Plant operators lose money through compressed-air leaks and failing bearings, which can be heard long before they are seen. An integrator that equips one industrial site at a time wants a camouflaged tracked ground robot to patrol such sites outdoors. It finds its way by lidar, stops at marked places and aims a round microphone array at pipes and machines from a pan-tilt head. The integrator adds its own instruments and software for each customer, and applies its own camouflage film over an olive ground.

Its navigation software needs a 16-channel puck lidar: 103 mm across, 72 mm high, with a central 1/4-20 thread, two 4 mm dowel holes 88.9 mm apart, and beams to 15° above and below level.

The maker is a small machine builder. The yearly number can't pay for moulds or dies, and one fitter builds each robot.

| Need | Target or limit |
|---|---|
| Yearly volume | 30 |
| Width, length | at most 800, 1,000 mm |
| Height, head in any position | at most 1,200 mm |
| Mass without payload | at most 75 kg |
| Load on the head, array included | 5 kg |
| Load on the deck | 100 N |
| Speed | at least 1.2 m/s |
| Supply and run time | 24 V; 3 h at 180 W mean |
| Ramps; kerbs, up and down | 15°; 80 mm |
| Aim | 300° round; 25° down to 70° up |
| Array | at least 48 microphones over 230 mm |
| Lidar's clear view | at least 280° round |
| Shock, any direction | 3 g |
| Weather | rain and splash, 0 to 40 °C |
| Emergency stop | ISO 13850 |
| Battery change | 15 min, one person, hand tools |
| Cost to make | at most 25,000 euros |

The designer's answer:

**Grip, ramps and kerbs**

1. **Load case.** At the limits the robot weighs 75 + 10 + 5 = 90 kg, or 883 N. A 15° ramp takes 883 × sin 15° = 229 N. Turning on the spot is harder. With 584 mm of track on the ground, 524 mm between tracks and friction of 0.8, the ground resists with 883 × 0.8 × 0.584 / 4 = 103 N m, so each track must push 103 / 0.524 = 197 N.

2. **Drive.** The track's cords run 89 mm from the sprocket's axis, so turning needs 17.5 N m a side. A 400 W motor on a 20:1 reducer gives 1.27 × 20 × 0.92 = 23 N m, and 45 N m at peak. Both tracks then push 1,011 N, more than the robot's weight, so grip sets the limit on a kerb. The 45 N m puts 84 MPa into the shaft's 14 mm stub before its key seat, so the shaft is 42CrMo4.

3. **Raised front sprocket.** A front wheel on the ground, 99 mm in radius over the tread, would meet an 80 mm kerb on a face 79° steep. With the sprocket's axis at 230 mm, the kerb meets a straight ramp of 62°. The rear idler stays on the ground to give a long base.

4. **Motors lengthwise.** An in-line motor with brake and encoder is 160 mm long, and only 115 mm lies between the hull's middle and the reducer's face. Right-angle reducers let both motors lie along the hull, 46 mm apart.

5. **Axles held at both ends.** If half the weight lands on one road wheel, a cantilever axle would put 441 N × 92 mm = 41 N m into one M8 joint. A 3 mm outer plate on a 10 mm bridge supports the outer ends instead. The idler slides in 14 mm slots, and snail cams tension the track 1 mm a notch.

**A narrow hull that keeps water out**

6. **Bolted sheet tub.** Moulded shells are out at 30 a year, and a welded tube frame would still need sealed panels. Two 4 mm aluminium side plates on 14 mm square cross members are frame and wall in one. Floor, aprons and cover are 2 mm sheet. Sponge seals 3 mm thick are squeezed to 2 mm by spacer rings, so the fitter can't over-tighten them.

7. **Battery at the rear.** A 768 Wh pack gives 768 / 180 = 4.3 h, or 3.4 h at 80 % use. It lies low behind the motors and slides out through the rear apron after eight screws and a plug.

8. **Lidar on the front deck.** On a mast above the head, its lowest beam would meet the floor only about 4 m away. On the deck, some 0.5 m up, that is under 2 m. The head's column and the rear antennas hide about 30° of the level beams behind it, and the deck itself cuts off the lowest beams toward the rear. On a base 13 mm high, the beam at 15° down would clear the deck over only about 245° and graze the stop button. The base is therefore 43 mm high, and bored out underneath to save weight. From 78 mm above the deck, that beam comes down to deck level 78 / tan 15° = 291 mm away. The deck's sides are 150 mm off, so the beam clears 180 + 2 × 59 = 298° and passes over the button. The column's top plate hides 2 × 31 = 62° of the highest beams.

**Aiming 5 kg without holding current**

9. **Column and beam.** With 15 kg of head at 3 g, 367 mm above the deck, the foot sees 162 N m. The 90 × 3 mm tube carries that at 9 MPa. A bare 2 mm deck would flex, so a channel 55 mm deep runs across beneath it.

10. **Worm drives.** At the array's middle, 163 mm from the tilt axis, 5 kg needs 5 × 9.81 × 0.163 = 8.0 N m; the bracket adds under 1 N m. The tilt drive gives 12 N m rated and 18 N m at peak. Panning on a 15° ramp needs 5 × 9.81 × sin 15° × 0.205 = 2.6 N m, against 5 N m rated. Belts would need current or a brake to hold; strain-wave actuators would take too much of the cost aim. A stepper on a 60:1 worm does both jobs, and one set of worm, wheel and block serves both axes. At the motor's peak, the thrust is 18 / 0.030 = 600 N; the head's weight sends it toward the motor, into a 6900 bearing. A 3 g shock turns the load's 9 N m into 27 N m, or 900 N; from the side, it puts 3 × 5 × 9.81 × 0.205 = 30 N m, or 1,000 N, on the pan drive. Whether the worms' bearings and the wheels' teeth stand this must be worked out before release. A greased worm may creep under vibration, so the tilt motor has a spring brake.

11. **Slip ring, not a cable loop.** A loop would flex through 350° and need a hard stop to protect it. The slip ring hangs under a fixed, hollow pan shaft. A slit acetal sleeve, turned by a fork on the yoke, carries its leads round.

12. **Array.** Sixty-four microphones stand in eight spiral arms, 260 mm across. The grille's rings turn with the arms, so each microphone has a hole straight in front. The shell floats on foam and rubber grommets to keep motor noise out.

**Stopping**

13. One contact of the stop button drops the contactor, the precharge and the head's drives. The other removes the track drivers' torque. The spring brakes hold 2 × 0.6 × 20 / 0.089 = 270 N, above the ramp's 229 N. That is only 1.2 times the pull, so the brakes must grow to 0.8 N m and hold 360 N, 1.6 times.

**Making thirty a year**

- Sheet: 5052, laser-cut and folded; fenders and cover are welded and powder coated olive. One side plate and one apron each serve both places.
- Bars and rounds: 6061, sawn, turned or milled; axles in 7075, the head's shafts in stainless 303, worms in 42CrMo4.
- Wheels: acetal, turned, on expansion-compensating bearings, because acetal grows more than steel when warm.
- Yoke covers: printed in olive ASA. Dish shell: ABS, milled from plate.
- Bought: tracks, gearmotors, drivers, worm wheels, bearings, seals, battery, computer, sensors, lamps.

**One fitter's order of work**

1. Screw floor, cross members and battery shelf together.
2. Bolt drives and electrics to the side plates, then the plates to the frame.
3. Fit wheels; lay on the tracks with the idlers loose; add outer plates and set the cams.
4. Slide in the battery; fit aprons, fenders and electronics tray.
5. Equip the cover, plug it in and screw it down.
6. Build and wire the head on the bench. Its leads rise through column, slip ring and pan shaft; the dish's lead then passes through the hollow tilt shaft.
7. Bolt on the head, processor box and dish, and test with the tracks raised.

**Check against the brief**

- Width: met, 706 mm over screw heads. Length: met, 874 mm, or 881 mm with the idlers right back.
- Height: met. The dish's edge swings 248 mm round an axis at 821 mm, so 1,069 mm.
- Mass: to be weighed. My first estimate is 60 kg; adding up the parts' masses gives about 68 kg.
- Head load: met by torque, 8.0 N m plus bracket against 12 N m. Deck load: to be tested.
- Speed: met, 14 × 40 mm × 150 / 60 = 1.4 m/s.
- Supply: met, 25.6 V pack. Run time: met at 180 W; that mean is to be tested.
- Ramp: met on torque; the brakes hold with too little to spare; grip to be tested.
- Kerbs: up, to be tested for grip. Down, missed going forwards: above about 55 mm with payload (an estimate) the robot must back down. Front road wheels and sprockets must move forward together, within the 119 mm of length still free; how far is to be worked out. The track grows longer, and turning takes up to 21 N m a side.
- Aim: met, 350° round, 30° down to 80° up.
- Array: met, 64 microphones over 260 mm.
- Lidar's view: met, about 330° by the level beams and 298° by the lowest and the highest.
- Shock, rain, temperature: to be tested, including heat in the closed hull. The pan and tilt drives' strength at 3 g is to be calculated first.
- Emergency stop: to be tested against the standard.
- Battery change: to be timed.
- Cost: not costed. Shared worm stages, repeated plates and the absence of moulds serve it.
- Olive ground: met. Column and head are olive like hull and fenders. The antennas have a metal-free olive paint, which lets radio through, and the lidar wears olive film above and below its window.
- Other trade-offs: the side plates reach down to 46 mm beside the tracks, though the floor lies at 90 mm. The brakes' 270 N slow an unloaded 68 kg at about 0.4 g, not far below the estimated 0.55 g at which the loaded robot tips forward. Stronger brakes make that 0.54 g, so the longer base must first be shown to lift the tipping point well above it.

The model that follows doesn't yet have these changes to brakes and track base. Both hold up its release: a robot that rolls off or tips can hurt someone.

design.py (build123d, millimetres) builds the pieces and their assembly, and ends with product, the parts list, where each made piece names the folder of its shop programs. Its other words: bodies: what moves as one, the first standing still; joins: how the copies of a body hold; joints: a tree, each at 0 in the pose drawn; stops: copies that meet at the end of a range; couples: gears, screws, belts and cables; rolls: how it runs on the floor; cables: drawn only; order: each copy with the way it comes from, and how far; show: about six seconds of the product at work; along: threaded on before the wire is fixed; carries: the load of its use; yearly: how many are made in a year; spec: the ratings, loads, sizes and flows of such a product; drives: what moves each axis; tools: tool points with their payload. Part 1 of 4:

FILE: design.py
"""Tracked acoustic inspection robot: skid-steer base, lidar, and a pan-tilt head that aims a microphone dish."""

import math
from functools import cache

from build123d import *


# ---------------------------------------------------------------- standard sizes
PITCH = {3: 0.5, 4: 0.7, 5: 0.8, 6: 1.0, 8: 1.25, 12: 1.75}
CLEAR = {3: 3.4, 4: 4.5, 5: 5.5, 6: 6.6, 8: 9.0}
HEADS = {"ISO4762": {3: (5.5, 3, 2.5), 4: (7, 4, 3), 5: (8.5, 5, 4), 6: (10, 6, 5), 8: (13, 8, 6)},  # across, high, key
         "ISO7380": {3: (5.7, 1.65, 2), 4: (7.6, 2.2, 2.5), 5: (9.5, 2.75, 3), 6: (10.5, 3.3, 4)},
         "ISO10642": {3: (6.72, 1.86, 2), 5: (11.2, 3.1, 3)}}
BEARINGS = {"6002": (15, 32, 9), "6204": (20, 47, 14), "6905": (25, 42, 9), "698": (8, 19, 6), "6900": (10, 22, 6)}
CLINCH = {4: (5.4, 7.9), 5: (6.4, 8.7)}  # clinch nuts: hole, across
INSERT_HOLE, STANDOFF_HOLE = 4.0, 4.2  # M3 heat-set insert, M3 standoff
LEAD_IN = 0.5
SIDES = (-1, 1)

# ---------------------------------------------------------------- lower hull (outlines are y, z)
SHEET, SHEET_R = 2, 2
HULL_IN, PLATE = 166, 4  # inner face of a side plate, its thickness
HULL_OUT = HULL_IN + PLATE
HULL_TOP, BELLY_Z = 300, 90
NOSE = [(-329, HULL_TOP), (-394, 252), (-332, 148)]
TAIL = [(402, 190), (402, 80)]  # the side plates reach back to the idlers
KEEL = [(200, 80), (170, 46), (-52, 46), (-80, 80), (-160, 80), (-188, 46), (-232, 46)]  # and down to the road wheels
EYES, EYE_RIM = [(-246, 74, 18), (380, 180, 22)], 10  # to tow, lift and lash by: y, z, across; the front one lies well behind the track's ramp
SKIN_W = 2 * HULL_IN - 0.6
SEAL_T, SEAL_GAP = 3, 2  # sponge rubber, squeezed down to the spacer rings round the screws
APRON, APRON_R = [(-251, BELLY_Z + 1), *NOSE[::-1], (-286, HULL_TOP)], (4, 22, 4)
APRON_RING, SEAL_W, SEAL_PROUD, SEAL_END, BELLY_LIP = (5.3, 8, SEAL_GAP), 6, 1, -318, 36
NOTCH_W, NOTCH_DEEP = 38, 12
CUP, CUP_WALL = (-346, -313, 277), 3  # front, back and floor of the cup behind the notch
BAR, APRON_SCREW_X, STRAP_X, SKIN_SCREW_X = 14, 45, 110, 135  # cross members and their threads
SLOPE = math.degrees(math.atan2(APRON[1][1] - APRON[0][1], APRON[0][0] - APRON[1][0]))
SLOPE_SEAT, SLOPE_DEEP = ((APRON[0][0] + APRON[1][0]) / 2, (APRON[0][1] + APRON[1][1]) / 2), SHEET + SEAL_GAP + BAR / 2
SLOPE_BAR = (SLOPE_SEAT[0] + SLOPE_DEEP * math.sin(math.radians(SLOPE)), SLOPE_SEAT[1] + SLOPE_DEEP * math.cos(math.radians(SLOPE)))
TOP_BAR_Y, FLOOR_BAR_Y, TRAY_BAR_Y = 298, (-222, 18, 222), (-195, 223)
FLOOR_Z, TRAY_Z, TRAY_T = BELLY_Z + SHEET, 277, 3
BARS = [*((y, FLOOR_Z + BAR / 2, 0) for y in FLOOR_BAR_Y), *((y, TRAY_Z - BAR / 2, 0) for y in TRAY_BAR_Y),
        *((s * TOP_BAR_Y, HULL_TOP - SHEET - BAR / 2, 0) for s in SIDES), *((-s * SLOPE_BAR[0], SLOPE_BAR[1], s * SLOPE) for s in SIDES)]
RAIL_W, RAIL_H, RAIL_L, RAIL_SCREW_Y = 12, 14, 572, (-190, -60, 60, 190)
RAIL_Z = HULL_TOP - RAIL_H / 2
COVER_SCREW_X, COVER_SCREW_Y = 160, (-312, -270, -135, 0, 135, 270, 312)  # those at the corners go into the aprons

# ---------------------------------------------------------------- fenders
FENDER_OUT, FENDER_TOP, FENDER_R = 350, 346, 16
FENDER_TAIL = [(470, 244), (470, 204)]
FENDER = [(-367, 189), (-405, 254), (-335, FENDER_TOP), (335, FENDER_TOP), *FENDER_TAIL]
CHEEK_NOSE = [(-336, 277), (-352, 190)]  # lower edges of skirt and wall
SKIRT_EDGE, WALL_EDGE = [(420, 204), (330, 262), (200, 262), (150, 198), (110, 198), (60, 246), (-170, 246)], [(445, 204), (385, 277), (-84, 277), (-90, 243), (-120, 243), (-126, 277)]
LOBE_SCREW = (-105, 255)  # the wall's front screw is reached under the track
STAYS, STAY_D, DRIVER_HOLE = [(-150, 262), (130, 212)], 16, 10

# ---------------------------------------------------------------- running gear but for the tread
TRACK_X, TRACK_W, BELT, TREAD, LINKS = 262, 150, 6, 8, 48  # rubber track 150 x 40 x 48
CORD = 4  # the cords lie this far inside the belt
BLOCK_L, LUG_W, LUG_H, LUG_ROOT, LUG_TIP = 14, 28, 14, 22, 6  # the lugs taper, to roll in and out between the sprocket's teeth
DRUM_R, ROAD_R, ROAD_Y = 85, 50, (-210, -30, 150)
ROAD_Z = ROAD_R + BELT + TREAD
SPROCKET_AT, IDLER_AT = (-258, 230), (374, DRUM_R + BELT + TREAD)
WHEEL_W, GROOVE_W, GROOVE_DEEP, DISHED, WHEEL_BORE_R = 76, 32, 17, 12, 12.5
WHEEL_SEAT = WHEEL_W / 2 - DISHED  # outer face of a wheel's bearing, from its middle
IDLER_HOLES, IDLER_HOLE, IDLER_PCD = 9, 25, 94
TRACK_PLATE_X, TRACK_PLATE_T, AXLE_D, AXLE_SLOT = 327, 3, 20, 14
TRACK_PLATE = [(-244, 46), (-160, 150), (-166, 280), (140, 224), (396, 124), (396, 76), (180, 46)]
TRACK_WINDOWS = [[(-172, 86), (-132, 138), (-128, 218), (-46, 86)], [(-118, 240), (-26, 92), (108, 200)], [(-6, 86), (124, 188), (138, 86)], [(158, 78), (144, 202), (332, 126), (332, 88)]]
AXLE_L, AXLE_STEP = TRACK_PLATE_X - HULL_OUT, TRACK_X - WHEEL_SEAT - HULL_OUT
AXLE_SPACER_L = TRACK_PLATE_X - TRACK_X - WHEEL_SEAT - 0.2
CAM_T, CAM_R, CAM_TURN, CAM_NOTCH, CAM_LEVER = 3, 21, 20, 0.6, (46, 14)  # snail cam: radius at the middle notch; each notch turns it so far, and gives 1 mm
PEG_R = HEADS["ISO4762"][5][0] / 2
PEG_AT = (IDLER_AT[0] - CAM_R - PEG_R, IDLER_AT[1])
BRIDGE_Y, BRIDGE_T, BRIDGE_LOW, BRIDGE_HIGH, BRIDGE_PITCH = 60, 10, 48, 236, 18
GUARD_SCREWS, GUARD_GAP = [(-138, 228), (-148, 160), (-191, 95)], 6  # the gap to the track lets no finger in
TEETH, STAR_T, STAR_HUB, STAR_PILOT, STAR_PCD, STAR_HOLE = 14, 20, 26, 76, 100, 22
TOOTH_TIP_R = 2  # the lugs bear on the rounded tips
DRUM_WEB = 9

# ---------------------------------------------------------------- track drive (along the shaft, from the hull's middle)
REDUCER_X, REDUCER_PILOT, REDUCER_PCD, REDUCER_FLANGE = 115, 50, 70, 8  # 60 mm planetary reducer's flange
MOTOR_X, MOTOR_FROM, MOTOR_TO = REDUCER_X - 62, 55, 215  # the two gearmotors stand 46 apart: either draws off its coupling
OUTPUT_L, COUPLING_X, COUPLING_L, COUPLING_D, STUB_D = 33, REDUCER_X + 6, 56, 40, 14
INNER_BEARING_X, OUTER_BEARING_X, SEAL_X, HOUSING_END = 183, 218, 235, 243
CLIP_X = OUTER_BEARING_X + BEARINGS["6204"][2]
HOUSING_D, HOUSING_NOSE, HOUSING_WAIST, HOUSING_FLANGE, HOUSING_PCD = 84, 58, 56, 14, 72
CLIP_GROOVE = (49.5, 1.85)  # DIN 472, bore 47: across, wide
STAR_X = TRACK_X - STAR_HUB / 2
SHAFT_FROM, SHAFT_TO = REDUCER_X + OUTPUT_L + 3, STAR_X + STAR_HUB - 0.5
STUB_KEY, STAR_KEY = (5, 20, SHAFT_FROM + 13), (6, 20, TRACK_X)  # DIN 6885: width, length, middle

# ---------------------------------------------------------------- upper hull
DECK_Z, COVER_W, COVER_R = 454, 300, 16
LIMITER = (4.3, 8, SEAL_GAP)
COVER_Z = HULL_TOP + SEAL_GAP
COVER = [(-321, COVER_Z + 0.2), (-297, DECK_Z), (297, DECK_Z), (321, COVER_Z + 0.2)]
COVER_SIDE = [(HULL_OUT - 1 - COVER_W / 2, 0), (-SHEET, 0), (-SHEET, DECK_Z - SHEET - COVER_Z)]
NOSE_LEAN = math.degrees(math.atan2(COVER[1][0] - COVER[0][0], COVER[1][1] - COVER[0][1]))
LAMP_X, LAMP_DOWN, LAMP_D, LAMP_THREAD = 90, 112, 65, 56  # "down" is along the nose, from the deck
CAMERA_DOWN, WINDOW_L, WINDOW_H, CAMERA_DEEP, CAMERA_PITCH = 50, 84, 22, 23, 45
BEZEL_W, BEZEL_T = 3, 1.5
LIGHT_SENSOR = (-69, 24)
ISOLATOR, CHARGE_SOCKET, VOLTMETER = (-85, 85), (85, 85), (0, 85)  # on the tail
LIDAR_Y, LIDAR_D, LIDAR_H, LIDAR_BASE_D, LIDAR_BASE_H = -224, 103, 72, 114, 43  # so high that the lowest beams clear the deck
LIDAR_SCREWS, LIDAR_PINS, LIDAR_LEAD, LEAD_HOLE = [(x, y) for x in (-36, 36) for y in (-14, 22)], 44.45, (0, 30), 16
STOP_BUTTON, ANTENNA, DECK_VENT = (118, -258), (119, 266), (-85, 76)
ANTENNA_H = 376
DECK_BEAM_L, DECK_BEAM_H, DECK_PLATE_T = 160, 55, 3  # a channel across the cover carries the column
DECK_BEAM = [(-DECK_BEAM_L / 2, -DECK_BEAM_H), (-DECK_BEAM_L / 2, 0), (DECK_BEAM_L / 2, 0), (DECK_BEAM_L / 2, -DECK_BEAM_H)]
HEAD_Y, COLUMN_D, COLUMN_WALL, COLUMN_PLATE = -20, 90, 3, 8
FOOT_W, FOOT_PITCH, CABLE_HOLE = 124, 100, 30
PEDESTAL_Z, PEDESTAL_W, PEDESTAL_PITCH, PEDESTAL_H = 571, 150, 120, 89
COLUMN_L = PEDESTAL_Z - DECK_Z - 2 * COLUMN_PLATE

# ---------------------------------------------------------------- electrics in the hull
BATTERY, BATTERY_Y, PAD_T = (185, 290, 100), (FLOOR_BAR_Y[1] + FLOOR_BAR_Y[2]) / 2, 3  # it slides out through the rear apron's opening
SHELF_W, SHELF_H, SHELF_FOOT, SHELF_WINDOW = BATTERY[0] + 1, 38, 12, (130, 104)
STOP_L, STOP_PITCH, STOP_Y = 70, 50, (BATTERY[1] + BAR + 1) / 2  # a bar at each end of the battery
STRAP_W, STRAP_Y = 28, (FLOOR_BAR_Y[2] - FLOOR_BAR_Y[1]) / 2
STRAP_H = SHELF_H + BATTERY[2] + 2 * PAD_T - 1  # the straps press 1 mm into the foam
SHELF, STRAP = ([(-STRAP_X - SHELF_FOOT, SHEET), (-half, SHEET), (-half, high), (half, high), (half, SHEET), (STRAP_X + SHELF_FOOT, SHEET)]
                for half, high in ((SHELF_W / 2, SHELF_H), (SHELF_W / 2 + SHEET, STRAP_H)))
EAR, EAR_T = 7, 3  # each unit is screwed down by two ears on its long axis
UNITS = {"Servo driver": (110, 70, 30), "Contactor": (60, 44, 46), "Fuse holder": (120, 34, 30), "Converter": (64, 56, 26),
         "Computer": (150, 110, 52), "Network switch": (96, 70, 28), "Inertial unit": (36, 36, 14), "Injector": (70, 40, 24),
         "Head controller": (64, 44, 14), "Processor": (66, 40, 20), "Minus bar": (120, 16, 14)}
SOCKETS = {"Servo driver": 4, "Contactor": 5, "Fuse holder": 9, "Converter": 3, "Computer": 5, "Network switch": 6, "Inertial unit": 1, "Injector": 3,
           "Head controller": 5, "Processor": 4, "Minus bar": 4}
DRIVER_AT, CONVERTER_AT, FUSES_AT = (-100, 150), (110, 190), (272, 200)  # on the side plates, clear of the floor; the fuses face the rear opening
ON_TRAY = [("Computer", 0, -150), ("Network switch", -72, 105), ("Inertial unit", 0, 25), ("Contactor", -76, 186), ("Injector", 40, 196)]
CONTROLLER_AT, CONTROLLER, CONTROLLER_HOLES, BOARD_T, STANDOFF_L = (78, 100), (130, 80), (120, 70), 1.6, 10
CONTROLLER_PLUGS = {"supply": (-47, -33), "stop": (-31, -33), "lamp 1": (-14, -33), "lamp 2": (0, -33), "coil": (24, -33),
                    "drive 1": (-46, 33), "drive 2": (-30, 33), "light": (-2, 33), "volts": (14, 33), "head": (42, 33), "usb": (-65, 0)}
TRAY_W = 296
TRAY_WINDOWS = [(-84, -16, 96, 132), (84, -16, 96, 132), (0, -146, 120, 76), (-72, 105, 70, 46), (78, 100, 96, 56), (0, -44, 40, 76), (40, 194, 46, 30)]  # x, y, wide, long

# ---------------------------------------------------------------- head (heights from the floor; forward is -y)
PAN, TILT = -60, -15
PAN_RANGE, TILT_RANGE = (-175, 175), (-32, 82)  # tilt: from stop to stop; the controller keeps 2 degrees off each
PEDESTAL_FLOOR, PEDESTAL_WALL, PEDESTAL_FOOT = 31, 10, 5
RIB_W, RIB_BODY_R, RIB_FILLET = 30, 62, 9.5
SHAFT_D, SHAFT_BORE, SHAFT_SHOULDER, PAN_SPIGOT, PAN_PCD, SLIP_PCD = 25, 15, 30, 46, 58, 35
PAN_SEAL = (75, 95, 10)  # DIN 3760, between hub and pedestal
PAN_SEAT_Z, PAN_BEARING_Z = PEDESTAL_Z + PEDESTAL_FLOOR + PEDESTAL_WALL, (626, 659)
YOKE_Z, YOKE_T, HUB_PCD, HUB_FLANGE = 670, 8, 64, 10  # top of the yoke's base
YOKE_FRONT, YOKE_REAR, DRUM_TOP, DRUM_ARC, DRUM_ARC_Y = -56, 66, 722, 132, 41
CHEEK_X, CHEEK_T, ARM_EDGE_X, ARM_X, WALL = 38, 11, 89, 102, 3
TILT_Y, TILT_Z, APEX_R = -44, 821, 45
ARM = [(-96, YOKE_Z), (-85, 915), (75, 779), (YOKE_REAR, YOKE_Z)]
ARM_BEVEL = (8, 19, 19, 20)  # width of the bevel along the front, top, rear and lower edge
ARM_SCREWS, DRUM_SCREWS, TUNNEL_SCREWS = [(-80, 738), (0, 824), (56, 778)], [(-28, -74), (28, -74)], [(32, -48), (32, 58)]
TUNNEL_TOP, COVER_GAP = 746, 0.3
TAPE_T, TAPE_GAP = 1.5, 1  # sponge rubber tape on the covers' rims, and the gap that it fills
DRUM_BLEND, DRUM_BLEND_R = 12, 8  # where the drum runs into an arm
ARM_SCREW_SEAT, CHEEK_PIN_HOLE = (6.5, 5), 4.03  # counterbore; sliding fit
CHEEK_SCREW_Y, CHEEK_PIN_Y, HEAD_CONTROLLER_AT = (-44, 8), (-30, -6), (-14, 768)

# Worm stage, the same for pan and tilt (from the face of its plate, the motor toward -x)
MODULE, WHEEL_TEETH, WORM_R, BACKLASH = 1, 60, 8, 0.03
WORM_Y, WORM_Z, WORM_HALF = WHEEL_TEETH * MODULE / 2 + WORM_R, 22, 10
LEAD = math.pi * MODULE
WORM_BEARING = (-22, 23)  # where the far and the near bearing begin, toward the motor
NEAR_FLOAT = 0.5  # room behind the near bearing, whose outer ring takes the thrust to the motor's pilot
MOTOR_FACE, MOTOR_W, MOTOR_PITCH, MOTOR_SHAFT_L, MOTOR_THREAD, SET_SCREW_AT = 31, 42, 31, 24, 4.5, 19  # NEMA 17
MOTORS = {"Pan motor": (40, [(30, 18)]), "Tilt motor": (60, [(40, 28), (30, 12)])}  # length of the body; brake and encoder behind it: across, long
BLOCK_SCREWS, BLOCK_EAR, SENSOR_Y, SENSOR_PITCH, MAGNET_R = [(x, 54.5) for x in (-14, 2, 18)], 10, -26, 18, 24
MAGNET_HOLE, BLOCK_HOLE = 6.1, 4.8  # the block's holes are oversize, to set the mesh
SHIM, CLIP_AT = (13, 19, 0.5), (-27, 38)  # DIN 988, picked for 0.05 of end play; the screw of the leads' clip
BEARING_SUNK, HEAD_SHOULDER, WHEEL_SPACER_L, WHEEL_L, RIM_W = 2, 37, 12, 16, 8
WHEEL_Z = WHEEL_SPACER_L - BEARING_SUNK
NUT_Z, SHAFT_END, WHEEL_KEY = WHEEL_Z + WHEEL_L, 35, (5, 12, WHEEL_Z + 6.5)
STAGE_LEAN, BRACKET_KEY, DISH_LEAD_X = 22, (5, 12, 11), -10
TILT_HOME = -28  # next to the lower stop: the search runs downward, at low current

# Slip ring's drive: a fork on the yoke turns a sleeve in the pan shaft, whose foot turns the rotor
ROTOR_D, ROTOR_L, ROTOR_FLATS, ROTOR_FLAT_L = 8, 10, 6, 9  # the rotor's stub
DRIVE_D, DRIVE_BORE, DRIVE_BORE_L, DRIVE_MOUTH, DRIVE_SLIT = 14, 10, 100, 1, 3.5  # the 4 mm leads snap in through the slit
DRIVE_HEAD, DRIVE_FLATS, DRIVE_PLAY, DRIVE_END_PLAY = 22, 15, 0.3, 0.5  # the play is across each pair of flats
DRIVE_HEAD_L, DRIVE_SOCKET_L, DRIVE_SOCKET_R, DRIVE_ENGAGED = 12, 14, 2.5, 8
FORK_T, FORK_PRONG, FORK_FLOAT, FORK_SCREW_AT = 3, 6, 3, (CLIP_AT[0], 48)  # its slot runs along the worm, and takes up the setting of the block

# Tilt link (forward of the tilt axis, and up from it)
BRACKET_W, NECK_W, HUB_R, BRACKET_BACK, BRACKET_FACE, BRACKET_LOW, BRACKET_HIGH = 74, 44, 23, 62, 97, -54, 74
DISH_UP, DISH_BACK, DISH_CHAMFER = 25, 149, 3
BRACKET_POCKET = 30
STOP_PIN, STOP_PIN_R, STOP_PIN_LOW, STOP_SLOT = (8, 85), 36, 23, (9, 5.5)  # a pin so many degrees below the neck's middle runs in a slot in each cheek
FLUTE, FLUTE_W, FLUTE_DEEP, BRACKET_VENT = [(76, -42), (84, 54)], 9, 1, (80, 10)  # a flute along each side, and a breather underneath
BOX, BOX_WALL, BOX_POSTS, BOX_SCREWS = (110, 132, 48.5), 4, (94, 116), [(x, y) for x in (-29, 29) for y in (-47, 41)]
PROCESSOR_Y, SERVICE_SOCKET = 14, (34, 14)
DISH_R, DISH_H, DISH_IN, DISH_FLOOR, FACE_T = 152, 22.5, 142, 4.5, 1.5
ISOLATOR_T, DISH_SLEEVE, DISH_WASHER = 5, (5.3, 8, 12), (5.3, 15, 1.2)  # the sleeves stop the foam's squeeze at 30 %
GROMMET_NECK, GROMMET_FLANGE, GROMMET_SQUEEZE = 11, (16, 4.5), 0.5  # the dish floats between foam and grommets, and touches no metal
LUGS, LUG_R, RIM_SCREW_R = 8, 9, 147
FACE_HOLE, FACE_PITCH, FACE_RINGS, LENS_HOLE = 5.5, 10, range(20, 140, 10), 16
DISH_WINDOW = (26, 1.5)  # glass, bonded behind the lens hole
BOARD_R, BOARD_Z, GASKET_T, MEMBRANE_T, PORT = 139, 19.8, 3, 0.5, 0.5  # the face squeezes the gasket by 0.8
ARMS, MIC_RINGS, MIC_TWIST = 8, (40, 50, 70, 80, 90, 100, 120, 130), 0.64  # spiral arms of microphones, on rings of the grille: degrees for each mm
BOARD_POSTS = [(132, 90 * k + 33) for k in range(4)] + [(60, 90 * k + 36) for k in range(4)]  # radius, angle
DISH_WAY, DISH_CAMERA_PITCH = (0, -27, 64, 16), 20

# ================================================================ modelling aids
LOW, HIGH = (Align.CENTER, Align.CENTER, Align.MIN), (Align.CENTER, Align.CENTER, Align.MAX)
X, Y, Z = Vector(1, 0, 0), Vector(0, 1, 0), Vector(0, 0, 1)


def polar(r, angle):
    return r * math.cos(math.radians(angle)), r * math.sin(math.radians(angle))


def ring(pcd, count, start=0):
    return [polar(pcd / 2, start + 360 * k / count) for k in range(count)]


def corners(across, along=None):
    return [(a * across / 2, b * (along or across) / 2) for a in SIDES for b in SIDES]


def both_ends(half):
    """An outline from its front half."""
    return [*half, *((-y, z) for y, z in half[::-1])]


def facing(at, way, x=None):
    """The place whose z points that way."""
    return Location(Plane(Vector(at), x_dir=x, z_dir=Vector(way)))


def top(z):
    return Plane.XY.offset(z)


def under(z):
    """A face that looks down; v runs along -y."""
    return Plane((0, 0, z), x_dir=X, z_dir=-Z)


def flipped(spots):
    return [(u, -v) for u, v in spots]


def outline(points, radius=0, plane=Plane.XY):
    """A closed outline, with one radius or a radius for each corner."""
    radii = radius if isinstance(radius, (list, tuple)) else [radius] * len(points)
    with BuildSketch(plane) as sketch:
        with BuildLine():
            Polyline(*points, close=True)
        make_face()
        for point, r in zip(points, radii):
            if r:
                fillet(sketch.vertices().sort_by_distance((*point, 0))[0], r)
    return sketch.sketch


def turned(points):
    """A half section (radius, z) to revolve about Z."""
    return outline(points, plane=Plane.XZ)


def inset(points, by, closed=False):
    """The same line moved to its right; by is one distance, or one for each side."""
    pairs = list(zip(points, points[1:] + points[:closed]))
    lines = []
    for (a, b), d in zip(pairs, by if isinstance(by, (list, tuple)) else [by] * len(pairs)):
        way = (Vector(b) - Vector(a)).normalized()
        lines.append((Vector(a) + way.cross(Z) * d, Vector(b) + way.cross(Z) * d, way))
    met = [p + u * ((q - p).cross(v).Z / u.cross(v).Z) for (p, _, u), (q, _, v) in zip(lines[-1:] * closed + lines, lines[1 - closed:])]
    return [(p.X, p.Y) for p in (met if closed else [lines[0][0], *met, lines[-1][1]])]


def turns_right(points):
    return [(Vector(b) - Vector(a)).cross(Vector(c) - Vector(b)).Z < 0 for a, b, c in zip(points, points[1:], points[2:])]


def folded(points, t, r):
    """The section on YZ of a folded sheet that lies to the right of the line; r is the inner radius, or one for each bend."""
    bends = list(zip(r if isinstance(r, (list, tuple)) else [r] * len(points), turns_right(points)))
    radii = [0, *(r + t * right for r, right in bends), 0, 0, *(r + t * (not right) for r, right in bends[::-1]), 0]
    return outline(points + inset(points, t)[::-1], radii, Plane.YZ)


def holes(face, spots, d, depth):
    with Locations(face), Locations(*spots):
        Cylinder(d / 2, depth, align=HIGH, mode=Mode.SUBTRACT)


def tapped(face, spots, d, depth):
    """Blind threads, drilled three pitches deeper."""
    holes(face, spots, d, depth)
    holes(face, spots, d - PITCH[d], depth + 3 * PITCH[d])


def reamed(face, spots, d, depth):
    """Blind dowel holes, drilled 1 mm deeper, with the drill's point."""
    holes(face, spots, d, depth + 0.5)
    holes(face, spots, drill := round(d - 0.2, 1), depth + 1)
    with Locations(face.offset(-depth - 1)), Locations(*spots):
        Cone(0, drill / 2, 0.3 * drill, align=HIGH, mode=Mode.SUBTRACT)


def keyway(key, shaft_d):
    """The seat of a DIN 6885 key, toward +x in a shaft along z."""
    w, length, middle = key
    with BuildSketch(Plane((shaft_d / 2 - (w / 2 + 0.5), 0, middle), x_dir=Z, z_dir=X)) as seat:
        SlotOverall(length, w)
    extrude(seat.sketch, w, mode=Mode.SUBTRACT)


def hub_keyway(w, bore):
    """How far the keyway in a hub reaches from the axis."""
    return bore / 2 + w / 2 - 0.2


def broached(w, bore, z0, z1):
    with Locations((0, 0, z0)):
        Box(hub_keyway(w, bore), w, z1 - z0, align=(Align.MIN, Align.CENTER, Align.MIN), mode=Mode.SUBTRACT)


def two_flats(d, across, z0, z1):
    """Flats toward +y and -y on a round along z."""
    with BuildSketch(top(z0)) as waste:
        Rectangle(2 * d, 2 * d)
        Rectangle(2 * d, across, mode=Mode.SUBTRACT)
    extrude(waste.sketch, z1 - z0, mode=Mode.SUBTRACT)


def sleeve_section(bore, outside, length, c=0.3):
    return [(bore / 2 + c, 0), (outside / 2 - c, 0), (outside / 2, c), (outside / 2, length - c), (outside / 2 - c, length),
            (bore / 2 + c, length), (bore / 2, length - c), (bore / 2, c)]


def sleeve(bore, outside, length):
    with BuildPart() as part:
        revolve(turned(sleeve_section(bore, outside, length)), Axis.Z)
    return part.part


def ear_spots(unit, x=0, y=0):
    return [(x + s * (UNITS[unit][0] / 2 + EAR), y) for s in SIDES]


def unit_sockets(name):
    """The mouths of a unit's sockets, z outward: on top of the contactor, along the -y side of the others."""
    (length, width, high), count = UNITS[name], SOCKETS[name]
    row = [length * ((k + 0.5) / count - 0.5) for k in range(count)]
    return [Pos(x, 0, high + 4) if name == "Contactor" else facing((x, -width / 2 - 4, high / 2), -Y, X) for x in row]


def on_nose(x, down, end=-1):
    """A place on the nose (end = -1) or the tail, z outward and y up."""
    lean, rise = polar(1, NOSE_LEAN)
    return facing((x, end * (COVER[2][0] + down * rise), DECK_Z - down * lean), (0, end * lean, rise), X * -end)


def on_deck(x, y):
    return Pos(x, y, DECK_Z)


# ================================================================ lower hull
BRIDGE_OUTER = [(BRIDGE_Y, ROAD_Z + s * BRIDGE_PITCH / 2) for s in SIDES]
BRIDGE_INNER = [BRIDGE_OUTER[0], (BRIDGE_Y, BRIDGE_HIGH - 8)]
ROAD_AXLES = [(y, ROAD_Z) for y in ROAD_Y]
RAIL_SCREWS = [(y, RAIL_Z) for y in RAIL_SCREW_Y]
FENDER_SCREWS = [LOBE_SCREW, *RAIL_SCREWS[2:]]
HOUSING_SCREWS = ring(HOUSING_PCD, 6)


def idler_slot(t):
    with BuildSketch() as slot, Locations(IDLER_AT):
        SlotCenterToCenter(AXLE_SLOT, CLEAR[8])
    extrude(slot.sketch, t, mode=Mode.SUBTRACT)


@cache
def make_side_plate():
    """Lies flat: x is the robot's y, y its z. Turned over, it serves the other side."""
    nose_r = APRON_R[1] + SHEET
    with BuildPart() as part:
        extrude(outline([*both_ends(NOSE[::-1])[:-1], *TAIL, *KEEL], [6, nose_r, 6, 6, nose_r, 20, 16, *[12] * len(KEEL)]), PLATE, dir=Z)
        with Locations(EYES[0][:2]):
            Cylinder(EYES[0][2] / 2 + EYE_RIM, PLATE, align=LOW)
        face = top(PLATE)
        for y, z, d in EYES:
            holes(face, [(y, z)], d, PLATE)
        holes(face, [(y, z) for y, z, _ in BARS], CLEAR[6], PLATE)
        holes(face, ROAD_AXLES, CLEAR[8], PLATE)
        idler_slot(PLATE)
        holes(face, [SPROCKET_AT], HOUSING_NOSE + 0.3, PLATE)
        holes(face, [(SPROCKET_AT[0] + u, SPROCKET_AT[1] + v) for u, v in HOUSING_SCREWS], CLEAR[6], PLATE)
        holes(face, BRIDGE_INNER + RAIL_SCREWS, CLEAR[5], PLATE)
        holes(face, [PEG_AT, LOBE_SCREW], CLINCH[5][0], PLATE)
        holes(face, ear_spots("Servo driver", *DRIVER_AT) + ear_spots("Converter", *CONVERTER_AT) + ear_spots("Fuse holder", *FUSES_AT), 3, PLATE)
    return part.part


@cache
def make_cross_member():
    with BuildPart() as part:
        Box(2 * HULL_IN, BAR, BAR)
        holes(top(BAR / 2), [(s * x, 0) for s in SIDES for x in (APRON_SCREW_X, STRAP_X, SKIN_SCREW_X)], 5, BAR)
        for s in SIDES:
            tapped(facing((s * HULL_IN, 0, 0), X * s), [(0, 0)], 6, 15)
    return part.part


@cache
def make_rail():
    with BuildPart() as part:
        Box(RAIL_W, RAIL_L, RAIL_H)
        holes(top(RAIL_H / 2), [(COVER_SCREW_X - HULL_IN + RAIL_W / 2, y) for y in COVER_SCREW_Y[1:-1]], 4, RAIL_H)
        holes(Plane.YZ.offset(RAIL_W / 2), [(y, 0) for y in RAIL_SCREW_Y], 5, RAIL_W)
    return part.part


BELLY_SCREWS = [(s * SKIN_SCREW_X, y) for y in FLOOR_BAR_Y for s in SIDES]
BELLY_END = -inset([(0, BELLY_Z), (APRON[0][0] + (APRON[0][1] - BELLY_Z) / math.tan(math.radians(SLOPE)), BELLY_Z), APRON[1]], [0, SHEET + SEAL_GAP])[1][0]
LIP_REACH, LIP_RISE = polar(BELLY_LIP, SLOPE)
BELLY = both_ends([(BELLY_END + LIP_REACH, BELLY_Z + LIP_RISE), (BELLY_END, BELLY_Z)])


@cache
def make_belly_pan():
    """Its lips rise inside the aprons, and bear their seals."""
    with BuildPart() as part:
        extrude(folded(BELLY, SHEET, SHEET_R), SKIN_W / 2, both=True)
        holes(top(FLOOR_Z), BELLY_SCREWS, CLEAR[5], SHEET)
    return part.part


APRON_SCREWS = [Pos(s * x, *SLOPE_SEAT) * Rot(180 - SLOPE, 0, 0) for s in SIDES for x in (APRON_SCREW_X, SKIN_SCREW_X)]
APRON_NUTS = [(s * COVER_SCREW_X, COVER_SCREW_Y[0]) for s in SIDES]


@cache
def make_apron():
    """A hatch: its top flange slides in between the cross member and the cover's gasket, where the cover's corner screws hold it."""
    with BuildPart() as part:
        extrude(folded(APRON, SHEET, APRON_R), SKIN_W / 2, both=True)
        for at in APRON_SCREWS:
            holes(at, [(0, 0)], CLEAR[5], SHEET)
        holes(top(HULL_TOP), APRON_NUTS, CLINCH[4][0], SHEET)
        with BuildSketch(Plane((0, *NOSE[0]), x_dir=X, z_dir=(0, NOSE[1][1] - NOSE[0][1], NOSE[0][0] - NOSE[1][0]))):
            with BuildLine():  # finger notch, run through the bend
                Polyline((-NOTCH_W / 2, -4), (-NOTCH_W / 2, 2), (NOTCH_W / 2, 2), (NOTCH_W / 2, -4))
                ThreePointArc((-NOTCH_W / 2, -4), (0, -NOTCH_DEEP), (NOTCH_W / 2, -4))
            make_face()
        extrude(amount=-2 * SHEET, mode=Mode.SUBTRACT)
        with Locations((0, NOSE[0][0] + 2.5, HULL_TOP)):
            Box(NOTCH_W, 7, 2 * SHEET, align=HIGH, mode=Mode.SUBTRACT)
    return part.part


@cache
def make_apron_seal():
    """Strip on the inside of an apron: along its edges against the side plates, and across its foot against the belly pan's lip."""
    reach = HULL_IN + SEAL_PROUD
    section = folded(inset([*APRON[:-1], (SEAL_END, HULL_TOP)], SHEET), SEAL_T, [r - SEAL_T for r in APRON_R])
    with BuildPart() as part:
        extrude(section, reach, both=True)
        Box(2 * (reach - SEAL_W), 1000, 1000, mode=Mode.SUBTRACT)
        with Locations(Pos(0, *APRON[0]) * Rot(-SLOPE, 0, 0) * Pos(0, -BELLY_LIP / 2, SHEET)):
            Box(2 * reach, 2 * SEAL_W, SEAL_T, align=LOW)
    return part.part


@cache
def make_finger_cup():
    """Closes the hull behind the apron's notch."""
    (nose_y, nose_z), (bend_y, under_top) = inset(APRON, SHEET + 0.12)[2:4]  # room for the glue
    front, back, floor = CUP
    slope_z = under_top + (front - bend_y) * (nose_z - under_top) / (nose_y - bend_y)
    with BuildPart() as part:
        extrude(outline([(front, floor), (front, slope_z), (bend_y, under_top), (back, under_top), (back, floor)], [0, 0, APRON_R[2], 0, 0], Plane.YZ), NOTCH_W / 2 + 3 * CUP_WALL, both=True)
        with BuildSketch(top(floor + CUP_WALL)), Locations((0, (front + back) / 2)):
            RectangleRounded(NOTCH_W + 2, back - front - 2 * CUP_WALL, 2)
        extrude(amount=HULL_TOP - floor, mode=Mode.SUBTRACT)
    return part.part


# ================================================================ fenders
@cache
def make_fender():
    with BuildPart() as part:
        extrude(folded(FENDER, SHEET, FENDER_R), (FENDER_OUT - HULL_OUT) / 2, both=True)
    return part.part


def cheek_outline(edge, radius):
    """Fills the fender, down to that lower edge."""
    return outline([*inset(FENDER, SHEET), *edge, *CHEEK_NOSE], [0, *[FENDER_R] * 4, 0, *[radius] * len(edge), 16, 4])


@cache
def make_fender_wall():
    with BuildPart() as part:
        extrude(cheek_outline(WALL_EDGE, 6), SHEET, dir=Z)
        with BuildSketch():
            with Locations(*((y, z - 10) for y, z in FENDER_SCREWS)):
                SlotCenterToCenter(20, CLEAR[5], rotation=90)  # hangs on its screws, and lifts off when they are slackened
            with Locations(*((y, z - 10) for y, z, *_ in BARS[5:7] + RAIL_SCREWS[:2])):
                SlotCenterToCenter(20, 13, rotation=90)  # drops over the heads of the frame's screws
        extrude(amount=SHEET, mode=Mode.SUBTRACT)
    return part.part


@cache
def make_fender_skirt():
    with BuildPart() as part:
        extrude(cheek_outline(SKIRT_EDGE, 16), SHEET, dir=Z)
        holes(top(SHEET), STAYS, CLEAR[5], SHEET)
        holes(top(SHEET), FENDER_SCREWS, DRIVER_HOLE, SHEET)
    return part.part


FENDER_STAY = (CLEAR[5], STAY_D, FENDER_OUT - SHEET - TRACK_PLATE_X - TRACK_PLATE_T)


@cache
def make_fender_stay():
    return sleeve(*FENDER_STAY)


# ================================================================ running gear
@cache
def make_track_plate():
    """Lies flat like the side plate, and carries the outer ends of the axles."""
    face = top(TRACK_PLATE_T)
    with BuildPart() as part:
        extrude(outline(TRACK_PLATE, [14, 60, 16, 60, 16, 16, 60]), TRACK_PLATE_T, dir=Z)
        for window in TRACK_WINDOWS:
            extrude(outline(window, 10), TRACK_PLATE_T, dir=Z, mode=Mode.SUBTRACT)
        holes(face, ROAD_AXLES, CLEAR[8], TRACK_PLATE_T)
        idler_slot(TRACK_PLATE_T)
        holes(face, BRIDGE_OUTER, CLEAR[5], TRACK_PLATE_T)
        holes(face, [*STAYS, *GUARD_SCREWS, PEG_AT], CLINCH[5][0], TRACK_PLATE_T)
        holes(face, [LOBE_SCREW], DRIVER_HOLE, TRACK_PLATE_T)
    return part.part


@cache
def make_sprocket_guard():
    """Lies flat like the track plate, and shields the sprocket and the track's run off it below the fender's skirt."""
    (y, z), r, back, low, high = SPROCKET_AT, DRUM_R - GUARD_GAP, -124, 82, CHEEK_NOSE[0][1]
    lean = math.atan2(ROAD_Y[0] - y, z - ROAD_Z) + math.asin((DRUM_R - ROAD_R) / math.dist(SPROCKET_AT, ROAD_AXLES[0]))
    leave, meet = (y - r * math.cos(lean), z - r * math.sin(lean)), (y - math.sqrt(r ** 2 - (high - z) ** 2), high)
    with BuildPart() as part:
        with BuildSketch() as plan:
            with BuildLine():
                Polyline(meet, (back, SKIRT_EDGE[-1][1]), (back, low), (leave[0] + (leave[1] - low) * math.tan(lean), low), leave)
                ThreePointArc(leave, (y - r, z), meet)
            make_face()
            fillet([v for v in plan.vertices() if math.dist((v.X, v.Y), leave) > 1], 10)
        extrude(amount=SHEET, dir=Z)
        holes(top(SHEET), GUARD_SCREWS, CLEAR[5], SHEET)
    return part.part


BRIDGE_THREAD = 14


@cache
def make_track_bridge():
    """Carries the track plate from the side plate. Lies flat: x runs outward, y is the robot's z."""
    knee = 2 * ROAD_Z - BRIDGE_LOW + 4
    with BuildPart() as part:
        extrude(outline([(0, BRIDGE_LOW), (AXLE_L, BRIDGE_LOW), (AXLE_L, knee), (24, BRIDGE_HIGH), (0, BRIDGE_HIGH)], [0, 0, 0, 8, 0]), BRIDGE_T, dir=Z)
        extrude(outline([(12, BRIDGE_LOW + 14), (AXLE_L, BRIDGE_LOW + 14), (12, BRIDGE_HIGH - 5)], [18, 22, 10]), BRIDGE_T, dir=Z, mode=Mode.SUBTRACT)
        for x, way, screws in ((0, -X, BRIDGE_INNER), (AXLE_L, X, BRIDGE_OUTER)):
            for _, z in screws:
                tapped(facing((x, z, BRIDGE_T / 2), way), [(0, 0)], 5, BRIDGE_THREAD)
    return part.part


def wheel_section(r):
    """A wheel with a groove for the track's lugs and a 6002 seat in each face."""
    _, outside, width = BEARINGS["6002"]
    seat, end = outside - 0.09, WHEEL_W / 2  # pressed into acetal, which the bearing's plastic bands follow when warm; shut in by the axle's step and spacer
    half = [(WHEEL_BORE_R, WHEEL_SEAT - width), (seat / 2, WHEEL_SEAT - width), (seat / 2, WHEEL_SEAT - LEAD_IN), (seat / 2 + LEAD_IN, WHEEL_SEAT),
            (r - 12, WHEEL_SEAT), (r - 9, end), (r - 2, end), (r, end - 2), (r, GROOVE_W / 2), (r - GROOVE_DEEP, GROOVE_W / 2)]
    return [*half, *((a, -z) for a, z in half[::-1])]


@cache
def make_road_wheel():
    with BuildPart() as part:
        revolve(turned(wheel_section(ROAD_R)), Axis.Z)
    return part.part


@cache
def make_idler():
    with BuildPart() as part:
        revolve(turned(wheel_section(DRUM_R)), Axis.Z)
        holes(top(WHEEL_SEAT), ring(IDLER_PCD, IDLER_HOLES), IDLER_HOLE, 2 * WHEEL_SEAT)
    return part.part


JOURNAL = (BEARINGS["6002"][0] - 0.02) / 2  # g6: the inner rings stand still, and slide on
AXLE_SECTION = [(0, 0), (AXLE_D / 2 - LEAD_IN, 0), (AXLE_D / 2, LEAD_IN), (AXLE_D / 2, AXLE_STEP - 0.3), (AXLE_D / 2 - 0.3, AXLE_STEP), (JOURNAL, AXLE_STEP),
                (JOURNAL, AXLE_L - LEAD_IN), (JOURNAL - LEAD_IN, AXLE_L), (0, AXLE_L)]
AXLE_THREAD, AXLE_SPACER = 19, (BEARINGS["6002"][0] + 0.2, AXLE_D, AXLE_SPACER_L)


@cache
def make_axle():
    with BuildPart() as part:
        revolve(turned(AXLE_SECTION), Axis.Z)
        for face in (under(0), top(AXLE_L)):
            tapped(face, [(0, 0)], 8, AXLE_THREAD)
    return part.part


@cache
def make_axle_spacer():
    return sleeve(*AXLE_SPACER)


@cache
def make_tension_cam():
    """Turns on the idler's screw and pushes the axle back from a peg at +x. The two of an axle are set to the same notch."""
    (lever, width), steps = CAM_LEVER, AXLE_SLOT // 2
    spiral = [polar(CAM_R + CAM_NOTCH + k / 2, CAM_TURN * k / 2) for k in range(-2 * steps - 1, 2 * steps + 2)]
    with BuildPart() as part:
        with BuildSketch():
            with BuildLine():
                Spline(*spiral)
                Line(spiral[-1], (width / 2 - lever, width / 2))
                ThreePointArc((width / 2 - lever, width / 2), (-lever, 0), (width / 2 - lever, -width / 2))
                Line((width / 2 - lever, -width / 2), spiral[0])
            make_face()
            with Locations(*(polar(CAM_R + PEG_R + k, CAM_TURN * k) for k in range(-steps, steps + 1))):
                Circle(PEG_R, mode=Mode.SUBTRACT)
        extrude(amount=CAM_T, dir=Z)
        holes(top(CAM_T), [(0, 0)], 8.1, CAM_T)
    return part.part


def track_line(out):
    """The loop that lies so far outside the wheels, from the top of the idler, down at the rear."""
    wheels = [(Vector(0, *IDLER_AT), DRUM_R), (Vector(0, *ROAD_AXLES[0]), ROAD_R), (Vector(0, *SPROCKET_AT), DRUM_R)]
    normals = []
    for (a, ra), (b, rb) in zip(wheels, wheels[1:] + wheels[:1]):
        way, lean = (b - a).normalized(), (ra - rb) / (b - a).length
        normals.append(way * lean + X.cross(way) * math.sqrt(1 - lean ** 2))
    edges = []
    for k, (centre, r) in enumerate(wheels):
        come, go, (after, r_after) = normals[k - 1], normals[k], wheels[(k + 1) % len(wheels)]
        edges.append(Edge.make_three_point_arc(*(centre + n * (r + out) for n in (come, (come + go).normalized(), go))))
        edges.append(Edge.make_line(centre + go * (r + out), after + go * (r_after + out)))
    return edges


def on_track(links):
    """The place on the cords so many pitches along the track from the top of the sprocket: x across, z outward."""
    edges = track_line(CORD)
    length, on_top = sum(e.length for e in edges), edges[-2].param_at_point((0, SPROCKET_AT[0], SPROCKET_AT[1] + DRUM_R + CORD))
    s = (links / LINKS * length - edges[-1].length - (1 - on_top) * edges[-2].length) % length
    for edge in edges:
        if s <= edge.length:
            return facing(edge.position_at(s / edge.length), X.cross(edge.tangent_at(s / edge.length)), X)
        s -= edge.length


@cache
def make_track():
    edge, root, crown = TRACK_W / 2, BELT - CORD - 1.5, BELT + TREAD - CORD
    rows = {0.25: [(4, edge - 1)], 0.75: [(-26, 26), (34, edge - 1)]}  # staggered blocks, from x to x
    with BuildPart() as part:
        extrude(Face(Wire(track_line(BELT)), [Wire(track_line(0))]), edge, dir=X, both=True)
        solids = []
        for offset, spans in rows.items():
            for a, b in spans:
                shoulder = [(b, crown - 5), (b - 4, crown - 1.5), (b - 12, crown)] if b > 30 else [(b, crown)]
                block = Solid.extrude(outline([(a, root), (b, root), *shoulder, (a, crown)], plane=Plane.XZ.offset(BLOCK_L / 2)).face(), Y * BLOCK_L)
                solids += [on_track(k + offset) * Rot(0, 0, turn) * block for k in range(LINKS) for turn in ((0, 180) if a > 0 else (0,))]
        lug = [(-LUG_ROOT / 2, -2), (LUG_ROOT / 2, -2), (LUG_TIP / 2, -CORD - LUG_H), (-LUG_TIP / 2, -CORD - LUG_H)]
        lug = Solid.extrude(outline(lug, plane=Plane.YZ.offset(-LUG_W / 2)).face(), X * LUG_W)
        add(solids + [on_track(k) * lug for k in range(LINKS)])
    return part.part


STAR_BORE = BEARINGS["6204"][0] + 0.04
STAR_HALF = [(STAR_BORE / 2, STAR_HUB / 2 - LEAD_IN), (STAR_BORE / 2 + LEAD_IN, STAR_HUB / 2), (STAR_PILOT / 2 - 0.03 - LEAD_IN, STAR_HUB / 2),
             (STAR_PILOT / 2 - 0.03, STAR_HUB / 2 - LEAD_IN), (STAR_PILOT / 2 - 0.03, STAR_T / 2), (DRUM_R, STAR_T / 2)]
STAR_SECTION = [*STAR_HALF, *((r, -z) for r, z in STAR_HALF[::-1])]


@cache
def make_sprocket():
    root = DRUM_R - GROOVE_DEEP
    with BuildPart() as part:
        revolve(turned(STAR_SECTION), Axis.Z)
        gap = outline([(root, -7), (root, 7), (DRUM_R + 3, 11.5), (DRUM_R + 3, -11.5)], [3.5, 3.5, 0, 0])
        extrude([(Rot(0, 0, 90 + 360 * k / TEETH) * gap).face() for k in range(TEETH)], STAR_T, dir=Z, both=True, mode=Mode.SUBTRACT)
        fillet(part.edges(Select.LAST).filter_by(Axis.Z).group_by(SortBy.DISTANCE)[-1], TOOTH_TIP_R)
        holes(top(STAR_T / 2), ring(STAR_PCD, 4, 45), CLEAR[8], STAR_T)
        holes(top(STAR_T / 2), ring(STAR_PCD + 4, 4), STAR_HOLE, STAR_T)
        broached(STAR_KEY[0], BEARINGS["6204"][0], -STAR_HUB / 2, STAR_HUB / 2)
    return part.part


DRUM_GAP, DRUM_W = (GROOVE_W - STAR_T) / 2, (WHEEL_W - STAR_T) / 2
DRUM_SECTION = [(STAR_PILOT / 2, LEAD_IN), (STAR_PILOT / 2 + LEAD_IN, 0), (DRUM_R - GROOVE_DEEP - 2, 0), (DRUM_R - GROOVE_DEEP - 2, DRUM_GAP), (DRUM_R - 1, DRUM_GAP),
                (DRUM_R, DRUM_GAP + 1), (DRUM_R, DRUM_W - 1), (DRUM_R - 1, DRUM_W), (DRUM_R - 4, DRUM_W), (DRUM_R - 4, DRUM_WEB + 2), (DRUM_R - 6, DRUM_WEB), (STAR_PILOT / 2, DRUM_WEB)]


@cache
def make_sprocket_drum():
    with BuildPart() as part:
        revolve(turned(DRUM_SECTION), Axis.Z)
        holes(top(DRUM_WEB), ring(STAR_PCD, 4, 45), CLEAR[8], DRUM_WEB)
    return part.part


# ================================================================ track drive
SEAT_R, SHAFT_R, K6 = BEARINGS["6204"][1] / 2, BEARINGS["6204"][0] / 2, 0.005  # seats 47 H7 and 20 k6

HOUSING_SECTION = [(REDUCER_PILOT / 2 + LEAD_IN, REDUCER_X), (HOUSING_D / 2 - 1, REDUCER_X), (HOUSING_D / 2, REDUCER_X + 1), (HOUSING_D / 2, REDUCER_X + HOUSING_FLANGE),
                   (HOUSING_WAIST / 2, REDUCER_X + HOUSING_FLANGE), (HOUSING_WAIST / 2, HULL_IN - HOUSING_FLANGE), (HOUSING_D / 2, HULL_IN - HOUSING_FLANGE), (HOUSING_D / 2, HULL_IN - 1), (HOUSING_D / 2 - 1, HULL_IN),
                   (HOUSING_NOSE / 2, HULL_IN), (HOUSING_NOSE / 2, HOUSING_END - 1), (HOUSING_NOSE / 2 - 1, HOUSING_END), (SEAT_R + 1, HOUSING_END), (SEAT_R, HOUSING_END - 1),
                   (SEAT_R, CLIP_X + CLIP_GROOVE[1]), (CLIP_GROOVE[0] / 2, CLIP_X + CLIP_GROOVE[1]), (CLIP_GROOVE[0] / 2, CLIP_X), (SEAT_R, CLIP_X),
                   (SEAT_R, INNER_BEARING_X), (21, INNER_BEARING_X), (21, REDUCER_X + 4), (REDUCER_PILOT / 2, REDUCER_X + 4), (REDUCER_PILOT / 2, REDUCER_X + LEAD_IN)]


@cache
def make_bearing_housing():
    with BuildPart() as part:
        revolve(turned(HOUSING_SECTION), Axis.Z)
        holes(under(REDUCER_X), ring(REDUCER_PCD, 4, 45), 5, HOUSING_FLANGE)
        holes(top(HULL_IN), HOUSING_SCREWS, 6, HOUSING_FLANGE)
        holes(Plane.YZ.offset(HOUSING_WAIST / 2), [(0, REDUCER_X + 26)], 10, 9)  # to see the coupling's jaws meet
    return part.part


SHAFT_SECTION = [(0, SHAFT_FROM), (STUB_D / 2 - LEAD_IN, SHAFT_FROM), (STUB_D / 2, SHAFT_FROM + LEAD_IN), (STUB_D / 2, COUPLING_X + COUPLING_L), (12, COUPLING_X + COUPLING_L),
                 (12.5, COUPLING_X + COUPLING_L + 0.5), (12.5, INNER_BEARING_X), (SHAFT_R + K6, INNER_BEARING_X), (SHAFT_R + K6, SHAFT_TO - LEAD_IN), (SHAFT_R - LEAD_IN, SHAFT_TO), (0, SHAFT_TO)]
BEARING_SPACER = (2 * SHAFT_R + 0.2, 25, OUTER_BEARING_X - INNER_BEARING_X - BEARINGS["6204"][2])
SEAL_SLEEVE = (2 * SHAFT_R + 0.05, 25, STAR_X - CLIP_X)


@cache
def make_sprocket_shaft():
    with BuildPart() as part:
        revolve(turned(SHAFT_SECTION), Axis.Z)
        keyway(STUB_KEY, STUB_D)
        keyway(STAR_KEY, 2 * SHAFT_R)
        tapped(top(SHAFT_TO), [(0, 0)], 8, AXLE_THREAD + 1)
    return part.part


@cache
def make_bearing_spacer():
    return sleeve(*BEARING_SPACER)


@cache
def make_seal_sleeve():
    return sleeve(*SEAL_SLEEVE)


@cache
def make_gearmotor():
    """Right-angle reducer on the shaft's axis; the motor, with brake and encoder, lies along +x."""
    axis = Plane((0, 0, MOTOR_X), x_dir=Y, z_dir=X)
    with BuildPart() as part:
        with BuildSketch(top(REDUCER_X - REDUCER_FLANGE)):
            RectangleRounded(62, 62, 5)
        extrude(amount=REDUCER_FLANGE)
        revolve(turned([(0, MOTOR_X - 30), (27, MOTOR_X - 30), (30, MOTOR_X - 27), (30, REDUCER_X), (REDUCER_PILOT / 2 - 0.01, REDUCER_X), (REDUCER_PILOT / 2 - 0.01, REDUCER_X + 3),
                        (8.6, REDUCER_X + 3), (8.6, REDUCER_X - 20), (0, REDUCER_X - 20)]), Axis.Z)
        with Locations(axis):
            Cylinder(20, 36, align=LOW)
        for start, end, across, r in ((34, MOTOR_FROM, 60, 4), (MOTOR_FROM, MOTOR_TO - 62, 58, 10), (MOTOR_TO - 62, MOTOR_TO - 24, 60, 6), (MOTOR_TO - 24, MOTOR_TO, 54, 14)):
            with BuildSketch(axis.offset(start)):
                RectangleRounded(across, across, r)
            extrude(amount=end - start)
        with Locations((MOTOR_TO - 43, 0, MOTOR_X + 30), (MOTOR_TO - 12, 0, MOTOR_X + 27)):  # sockets: power and brake, encoder
            Cylinder(8, 12, align=LOW)
        with Locations((MOTOR_TO - 57, 0, MOTOR_X + 30)):  # the brake's release lever, which latches and is reached from the front opening
            Box(8, 20, 10, align=LOW)
        with BuildSketch(top(MOTOR_X + 34)), Locations((MOTOR_TO - 100, 0)):
            SlotOverall(94, 14)
        extrude(amount=5)
        holes(top(REDUCER_X), ring(REDUCER_PCD, 4, 45), CLEAR[5], REDUCER_FLANGE)
    return part.part


@cache
def make_gearmotor_output():
    end = REDUCER_X + OUTPUT_L
    with BuildPart() as part:
        revolve(turned([(0, REDUCER_X - 19.9), (8.5, REDUCER_X - 19.9), (8.5, COUPLING_X), (STUB_D / 2, COUPLING_X), (STUB_D / 2, end - LEAD_IN), (STUB_D / 2 - LEAD_IN, end), (0, end)]), Axis.Z)
        with BuildSketch(Plane((4, 0, end - 13), x_dir=Z, z_dir=X)):
            SlotOverall(STUB_KEY[1], STUB_KEY[0])
        extrude(amount=STUB_KEY[0])
    return part.part


@cache
def make_coupling():
    r, mid = COUPLING_D / 2, COUPLING_L / 2
    with BuildPart() as part:
        revolve(turned([(STUB_D / 2, 0), (r, 0), (r, mid - 7), (r - 1, mid - 7), (r - 1, mid + 7), (r, mid + 7), (r, COUPLING_L), (STUB_D / 2, COUPLING_L)]), Axis.Z)
        broached(STUB_KEY[0], STUB_D, 0, COUPLING_L)
    return part.part


# ================================================================ upper hull
COLUMN_BOLTS = corners(FOOT_PITCH)
LIDAR_SPOTS = [(x, LIDAR_Y + y) for x, y in LIDAR_SCREWS]
PANEL_PARTS = {  # place, thread, pitch, nut across and high
    "Headlight": ([on_nose(s * LAMP_X, LAMP_DOWN) for s in SIDES], LAMP_THREAD, 1.5, 66, 6),
    "Light sensor": ([on_nose(*LIGHT_SENSOR)], 8, 1, 11, 3),
    "Stop button": ([on_deck(*STOP_BUTTON)], 22, 1, 29, 5),
    "Antenna": ([on_deck(s * ANTENNA[0], ANTENNA[1]) for s in SIDES], 16, 1, 22, 4),
    "Deck vent": ([on_deck(*DECK_VENT)], 22, 1, 29, 5),
    "Isolator": ([on_nose(*ISOLATOR, 1)], 22, 1, 29, 5),
    "Charge socket": ([on_nose(*CHARGE_SOCKET, 1)], 22, 1, 29, 5),
    "Voltmeter": ([on_nose(*VOLTMETER, 1)], 22, 1, 29, 5)}


@cache
def make_hull_cover():
    deck = top(DECK_Z)
    with BuildPart() as part:
        extrude(folded(COVER, SHEET, COVER_R), COVER_W / 2, both=True)
        for places, thread, *_ in PANEL_PARTS.values():
            for at in places:
                holes(at, [(0, 0)], thread + 0.3, SHEET)
        with BuildSketch(Plane(on_nose(0, CAMERA_DOWN))):
            SlotOverall(WINDOW_L, WINDOW_H)
        extrude(amount=-SHEET, mode=Mode.SUBTRACT)
        holes(deck, LIDAR_SPOTS, CLEAR[5], SHEET)
        holes(deck, [(LIDAR_LEAD[0], LIDAR_Y + LIDAR_LEAD[1])], LEAD_HOLE, SHEET)
        holes(deck, [(x, HEAD_Y + y) for x, y in COLUMN_BOLTS], CLEAR[8], SHEET)
        holes(deck, [(0, HEAD_Y)], CABLE_HOLE, SHEET)
    return part.part


@cache
def make_cover_side():
    """Along x; the foot flange points to +y, and the outer face of the wall is y = 0."""
    inner = [(y, z - COVER_Z) for y, z in inset(COVER, SHEET)]
    knee = SHEET + SHEET_R
    end = -inner[0][0] - (knee - inner[0][1]) * math.tan(math.radians(NOSE_LEAN))
    with BuildPart() as part:
        extrude(folded(COVER_SIDE, SHEET, SHEET_R), end, both=True)
        shape = outline(both_ends([(-end, -1), (-end, knee), inner[1]]), [0, 0, COVER_R, COVER_R, 0, 0], Plane.XZ)
        extrude(shape, 30, both=True, mode=Mode.INTERSECT)
        holes(top(SHEET), [(y, COVER_SCREW_X - COVER_W / 2) for y in COVER_SCREW_Y], CLEAR[4], SHEET)
    return part.part


COVER_SCREWS = [(s * COVER_SCREW_X, y) for s in SIDES for y in COVER_SCREW_Y]


@cache
def make_cover_gasket():
    """A frame under the cover's flanges, nose and tail."""
    with BuildPart() as part:
        with BuildSketch():
            RectangleRounded(2 * (HULL_OUT - 1), 2 * (COVER[3][0] + 1.5), 4)
            RectangleRounded(COVER_W - 2 * SHEET, 2 * (COVER[3][0] - 9), 4, mode=Mode.SUBTRACT)
        extrude(amount=SEAL_T)
        holes(top(SEAL_T), COVER_SCREWS, LIMITER[1], SEAL_T)
    return part.part


@cache
def make_deck_plate():
    with BuildPart() as part:
        extrude(folded(DECK_BEAM, DECK_PLATE_T, DECK_PLATE_T), COVER_W / 2 - SHEET, both=True)
        holes(top(0), COLUMN_BOLTS, CLEAR[8], DECK_PLATE_T)
        holes(top(0), [(0, 0)], CABLE_HOLE, DECK_PLATE_T)
    return part.part


@cache
def make_camera_bezel():
    with BuildPart() as part:
        with BuildSketch():
            SlotOverall(WINDOW_L + 2 * BEZEL_W, WINDOW_H + 2 * BEZEL_W)
            SlotOverall(WINDOW_L - 3, WINDOW_H - 3, mode=Mode.SUBTRACT)
        extrude(amount=BEZEL_T)
    return part.part


CAMERA_SEAT = on_nose(0, CAMERA_DOWN) * Pos(0, 0, -SHEET - CAMERA_DEEP)
BRACKET_FOOT = (CAMERA_SEAT * Pos(0, -14, 0)).position
CAMERA_BRACKET = [(BRACKET_FOOT.Y, BRACKET_FOOT.Z), (BRACKET_FOOT.Y + (DECK_Z - SHEET - BRACKET_FOOT.Z) * math.tan(math.radians(NOSE_LEAN)), DECK_Z - SHEET),
                  (LIDAR_Y, DECK_Z - SHEET)]


@cache
def make_camera_bracket():
    with BuildPart() as part:
        extrude(folded(CAMERA_BRACKET, SHEET, SHEET_R), 46, both=True)
        holes(CAMERA_SEAT, [(s * CAMERA_PITCH / 2, 0) for s in SIDES], CLEAR[3], SHEET)
        holes(CAMERA_SEAT, [(0, 0)], 14, SHEET)
        holes(top(DECK_Z - SHEET), LIDAR_SPOTS[::2], CLEAR[5], SHEET)
    return part.part


LIDAR_SCREW_HOLE, LIDAR_COUNTERBORE = 6.6, (60, LIDAR_BASE_H - 6)  # for the lidar's 1/4-20 screw; so wide to save weight
LIDAR_BASE_SECTION = [(LIDAR_SCREW_HOLE / 2, LIDAR_COUNTERBORE[1]), (LIDAR_COUNTERBORE[0] / 2, LIDAR_COUNTERBORE[1]), (LIDAR_COUNTERBORE[0] / 2, 0), (LIDAR_BASE_D / 2, 0), (LIDAR_BASE_D / 2, 2),
                      (LIDAR_BASE_D / 2 - 2, 3), (LIDAR_BASE_D / 2 - 2, LIDAR_BASE_H - 1), (LIDAR_BASE_D / 2 - 3, LIDAR_BASE_H), (LIDAR_SCREW_HOLE / 2, LIDAR_BASE_H)]
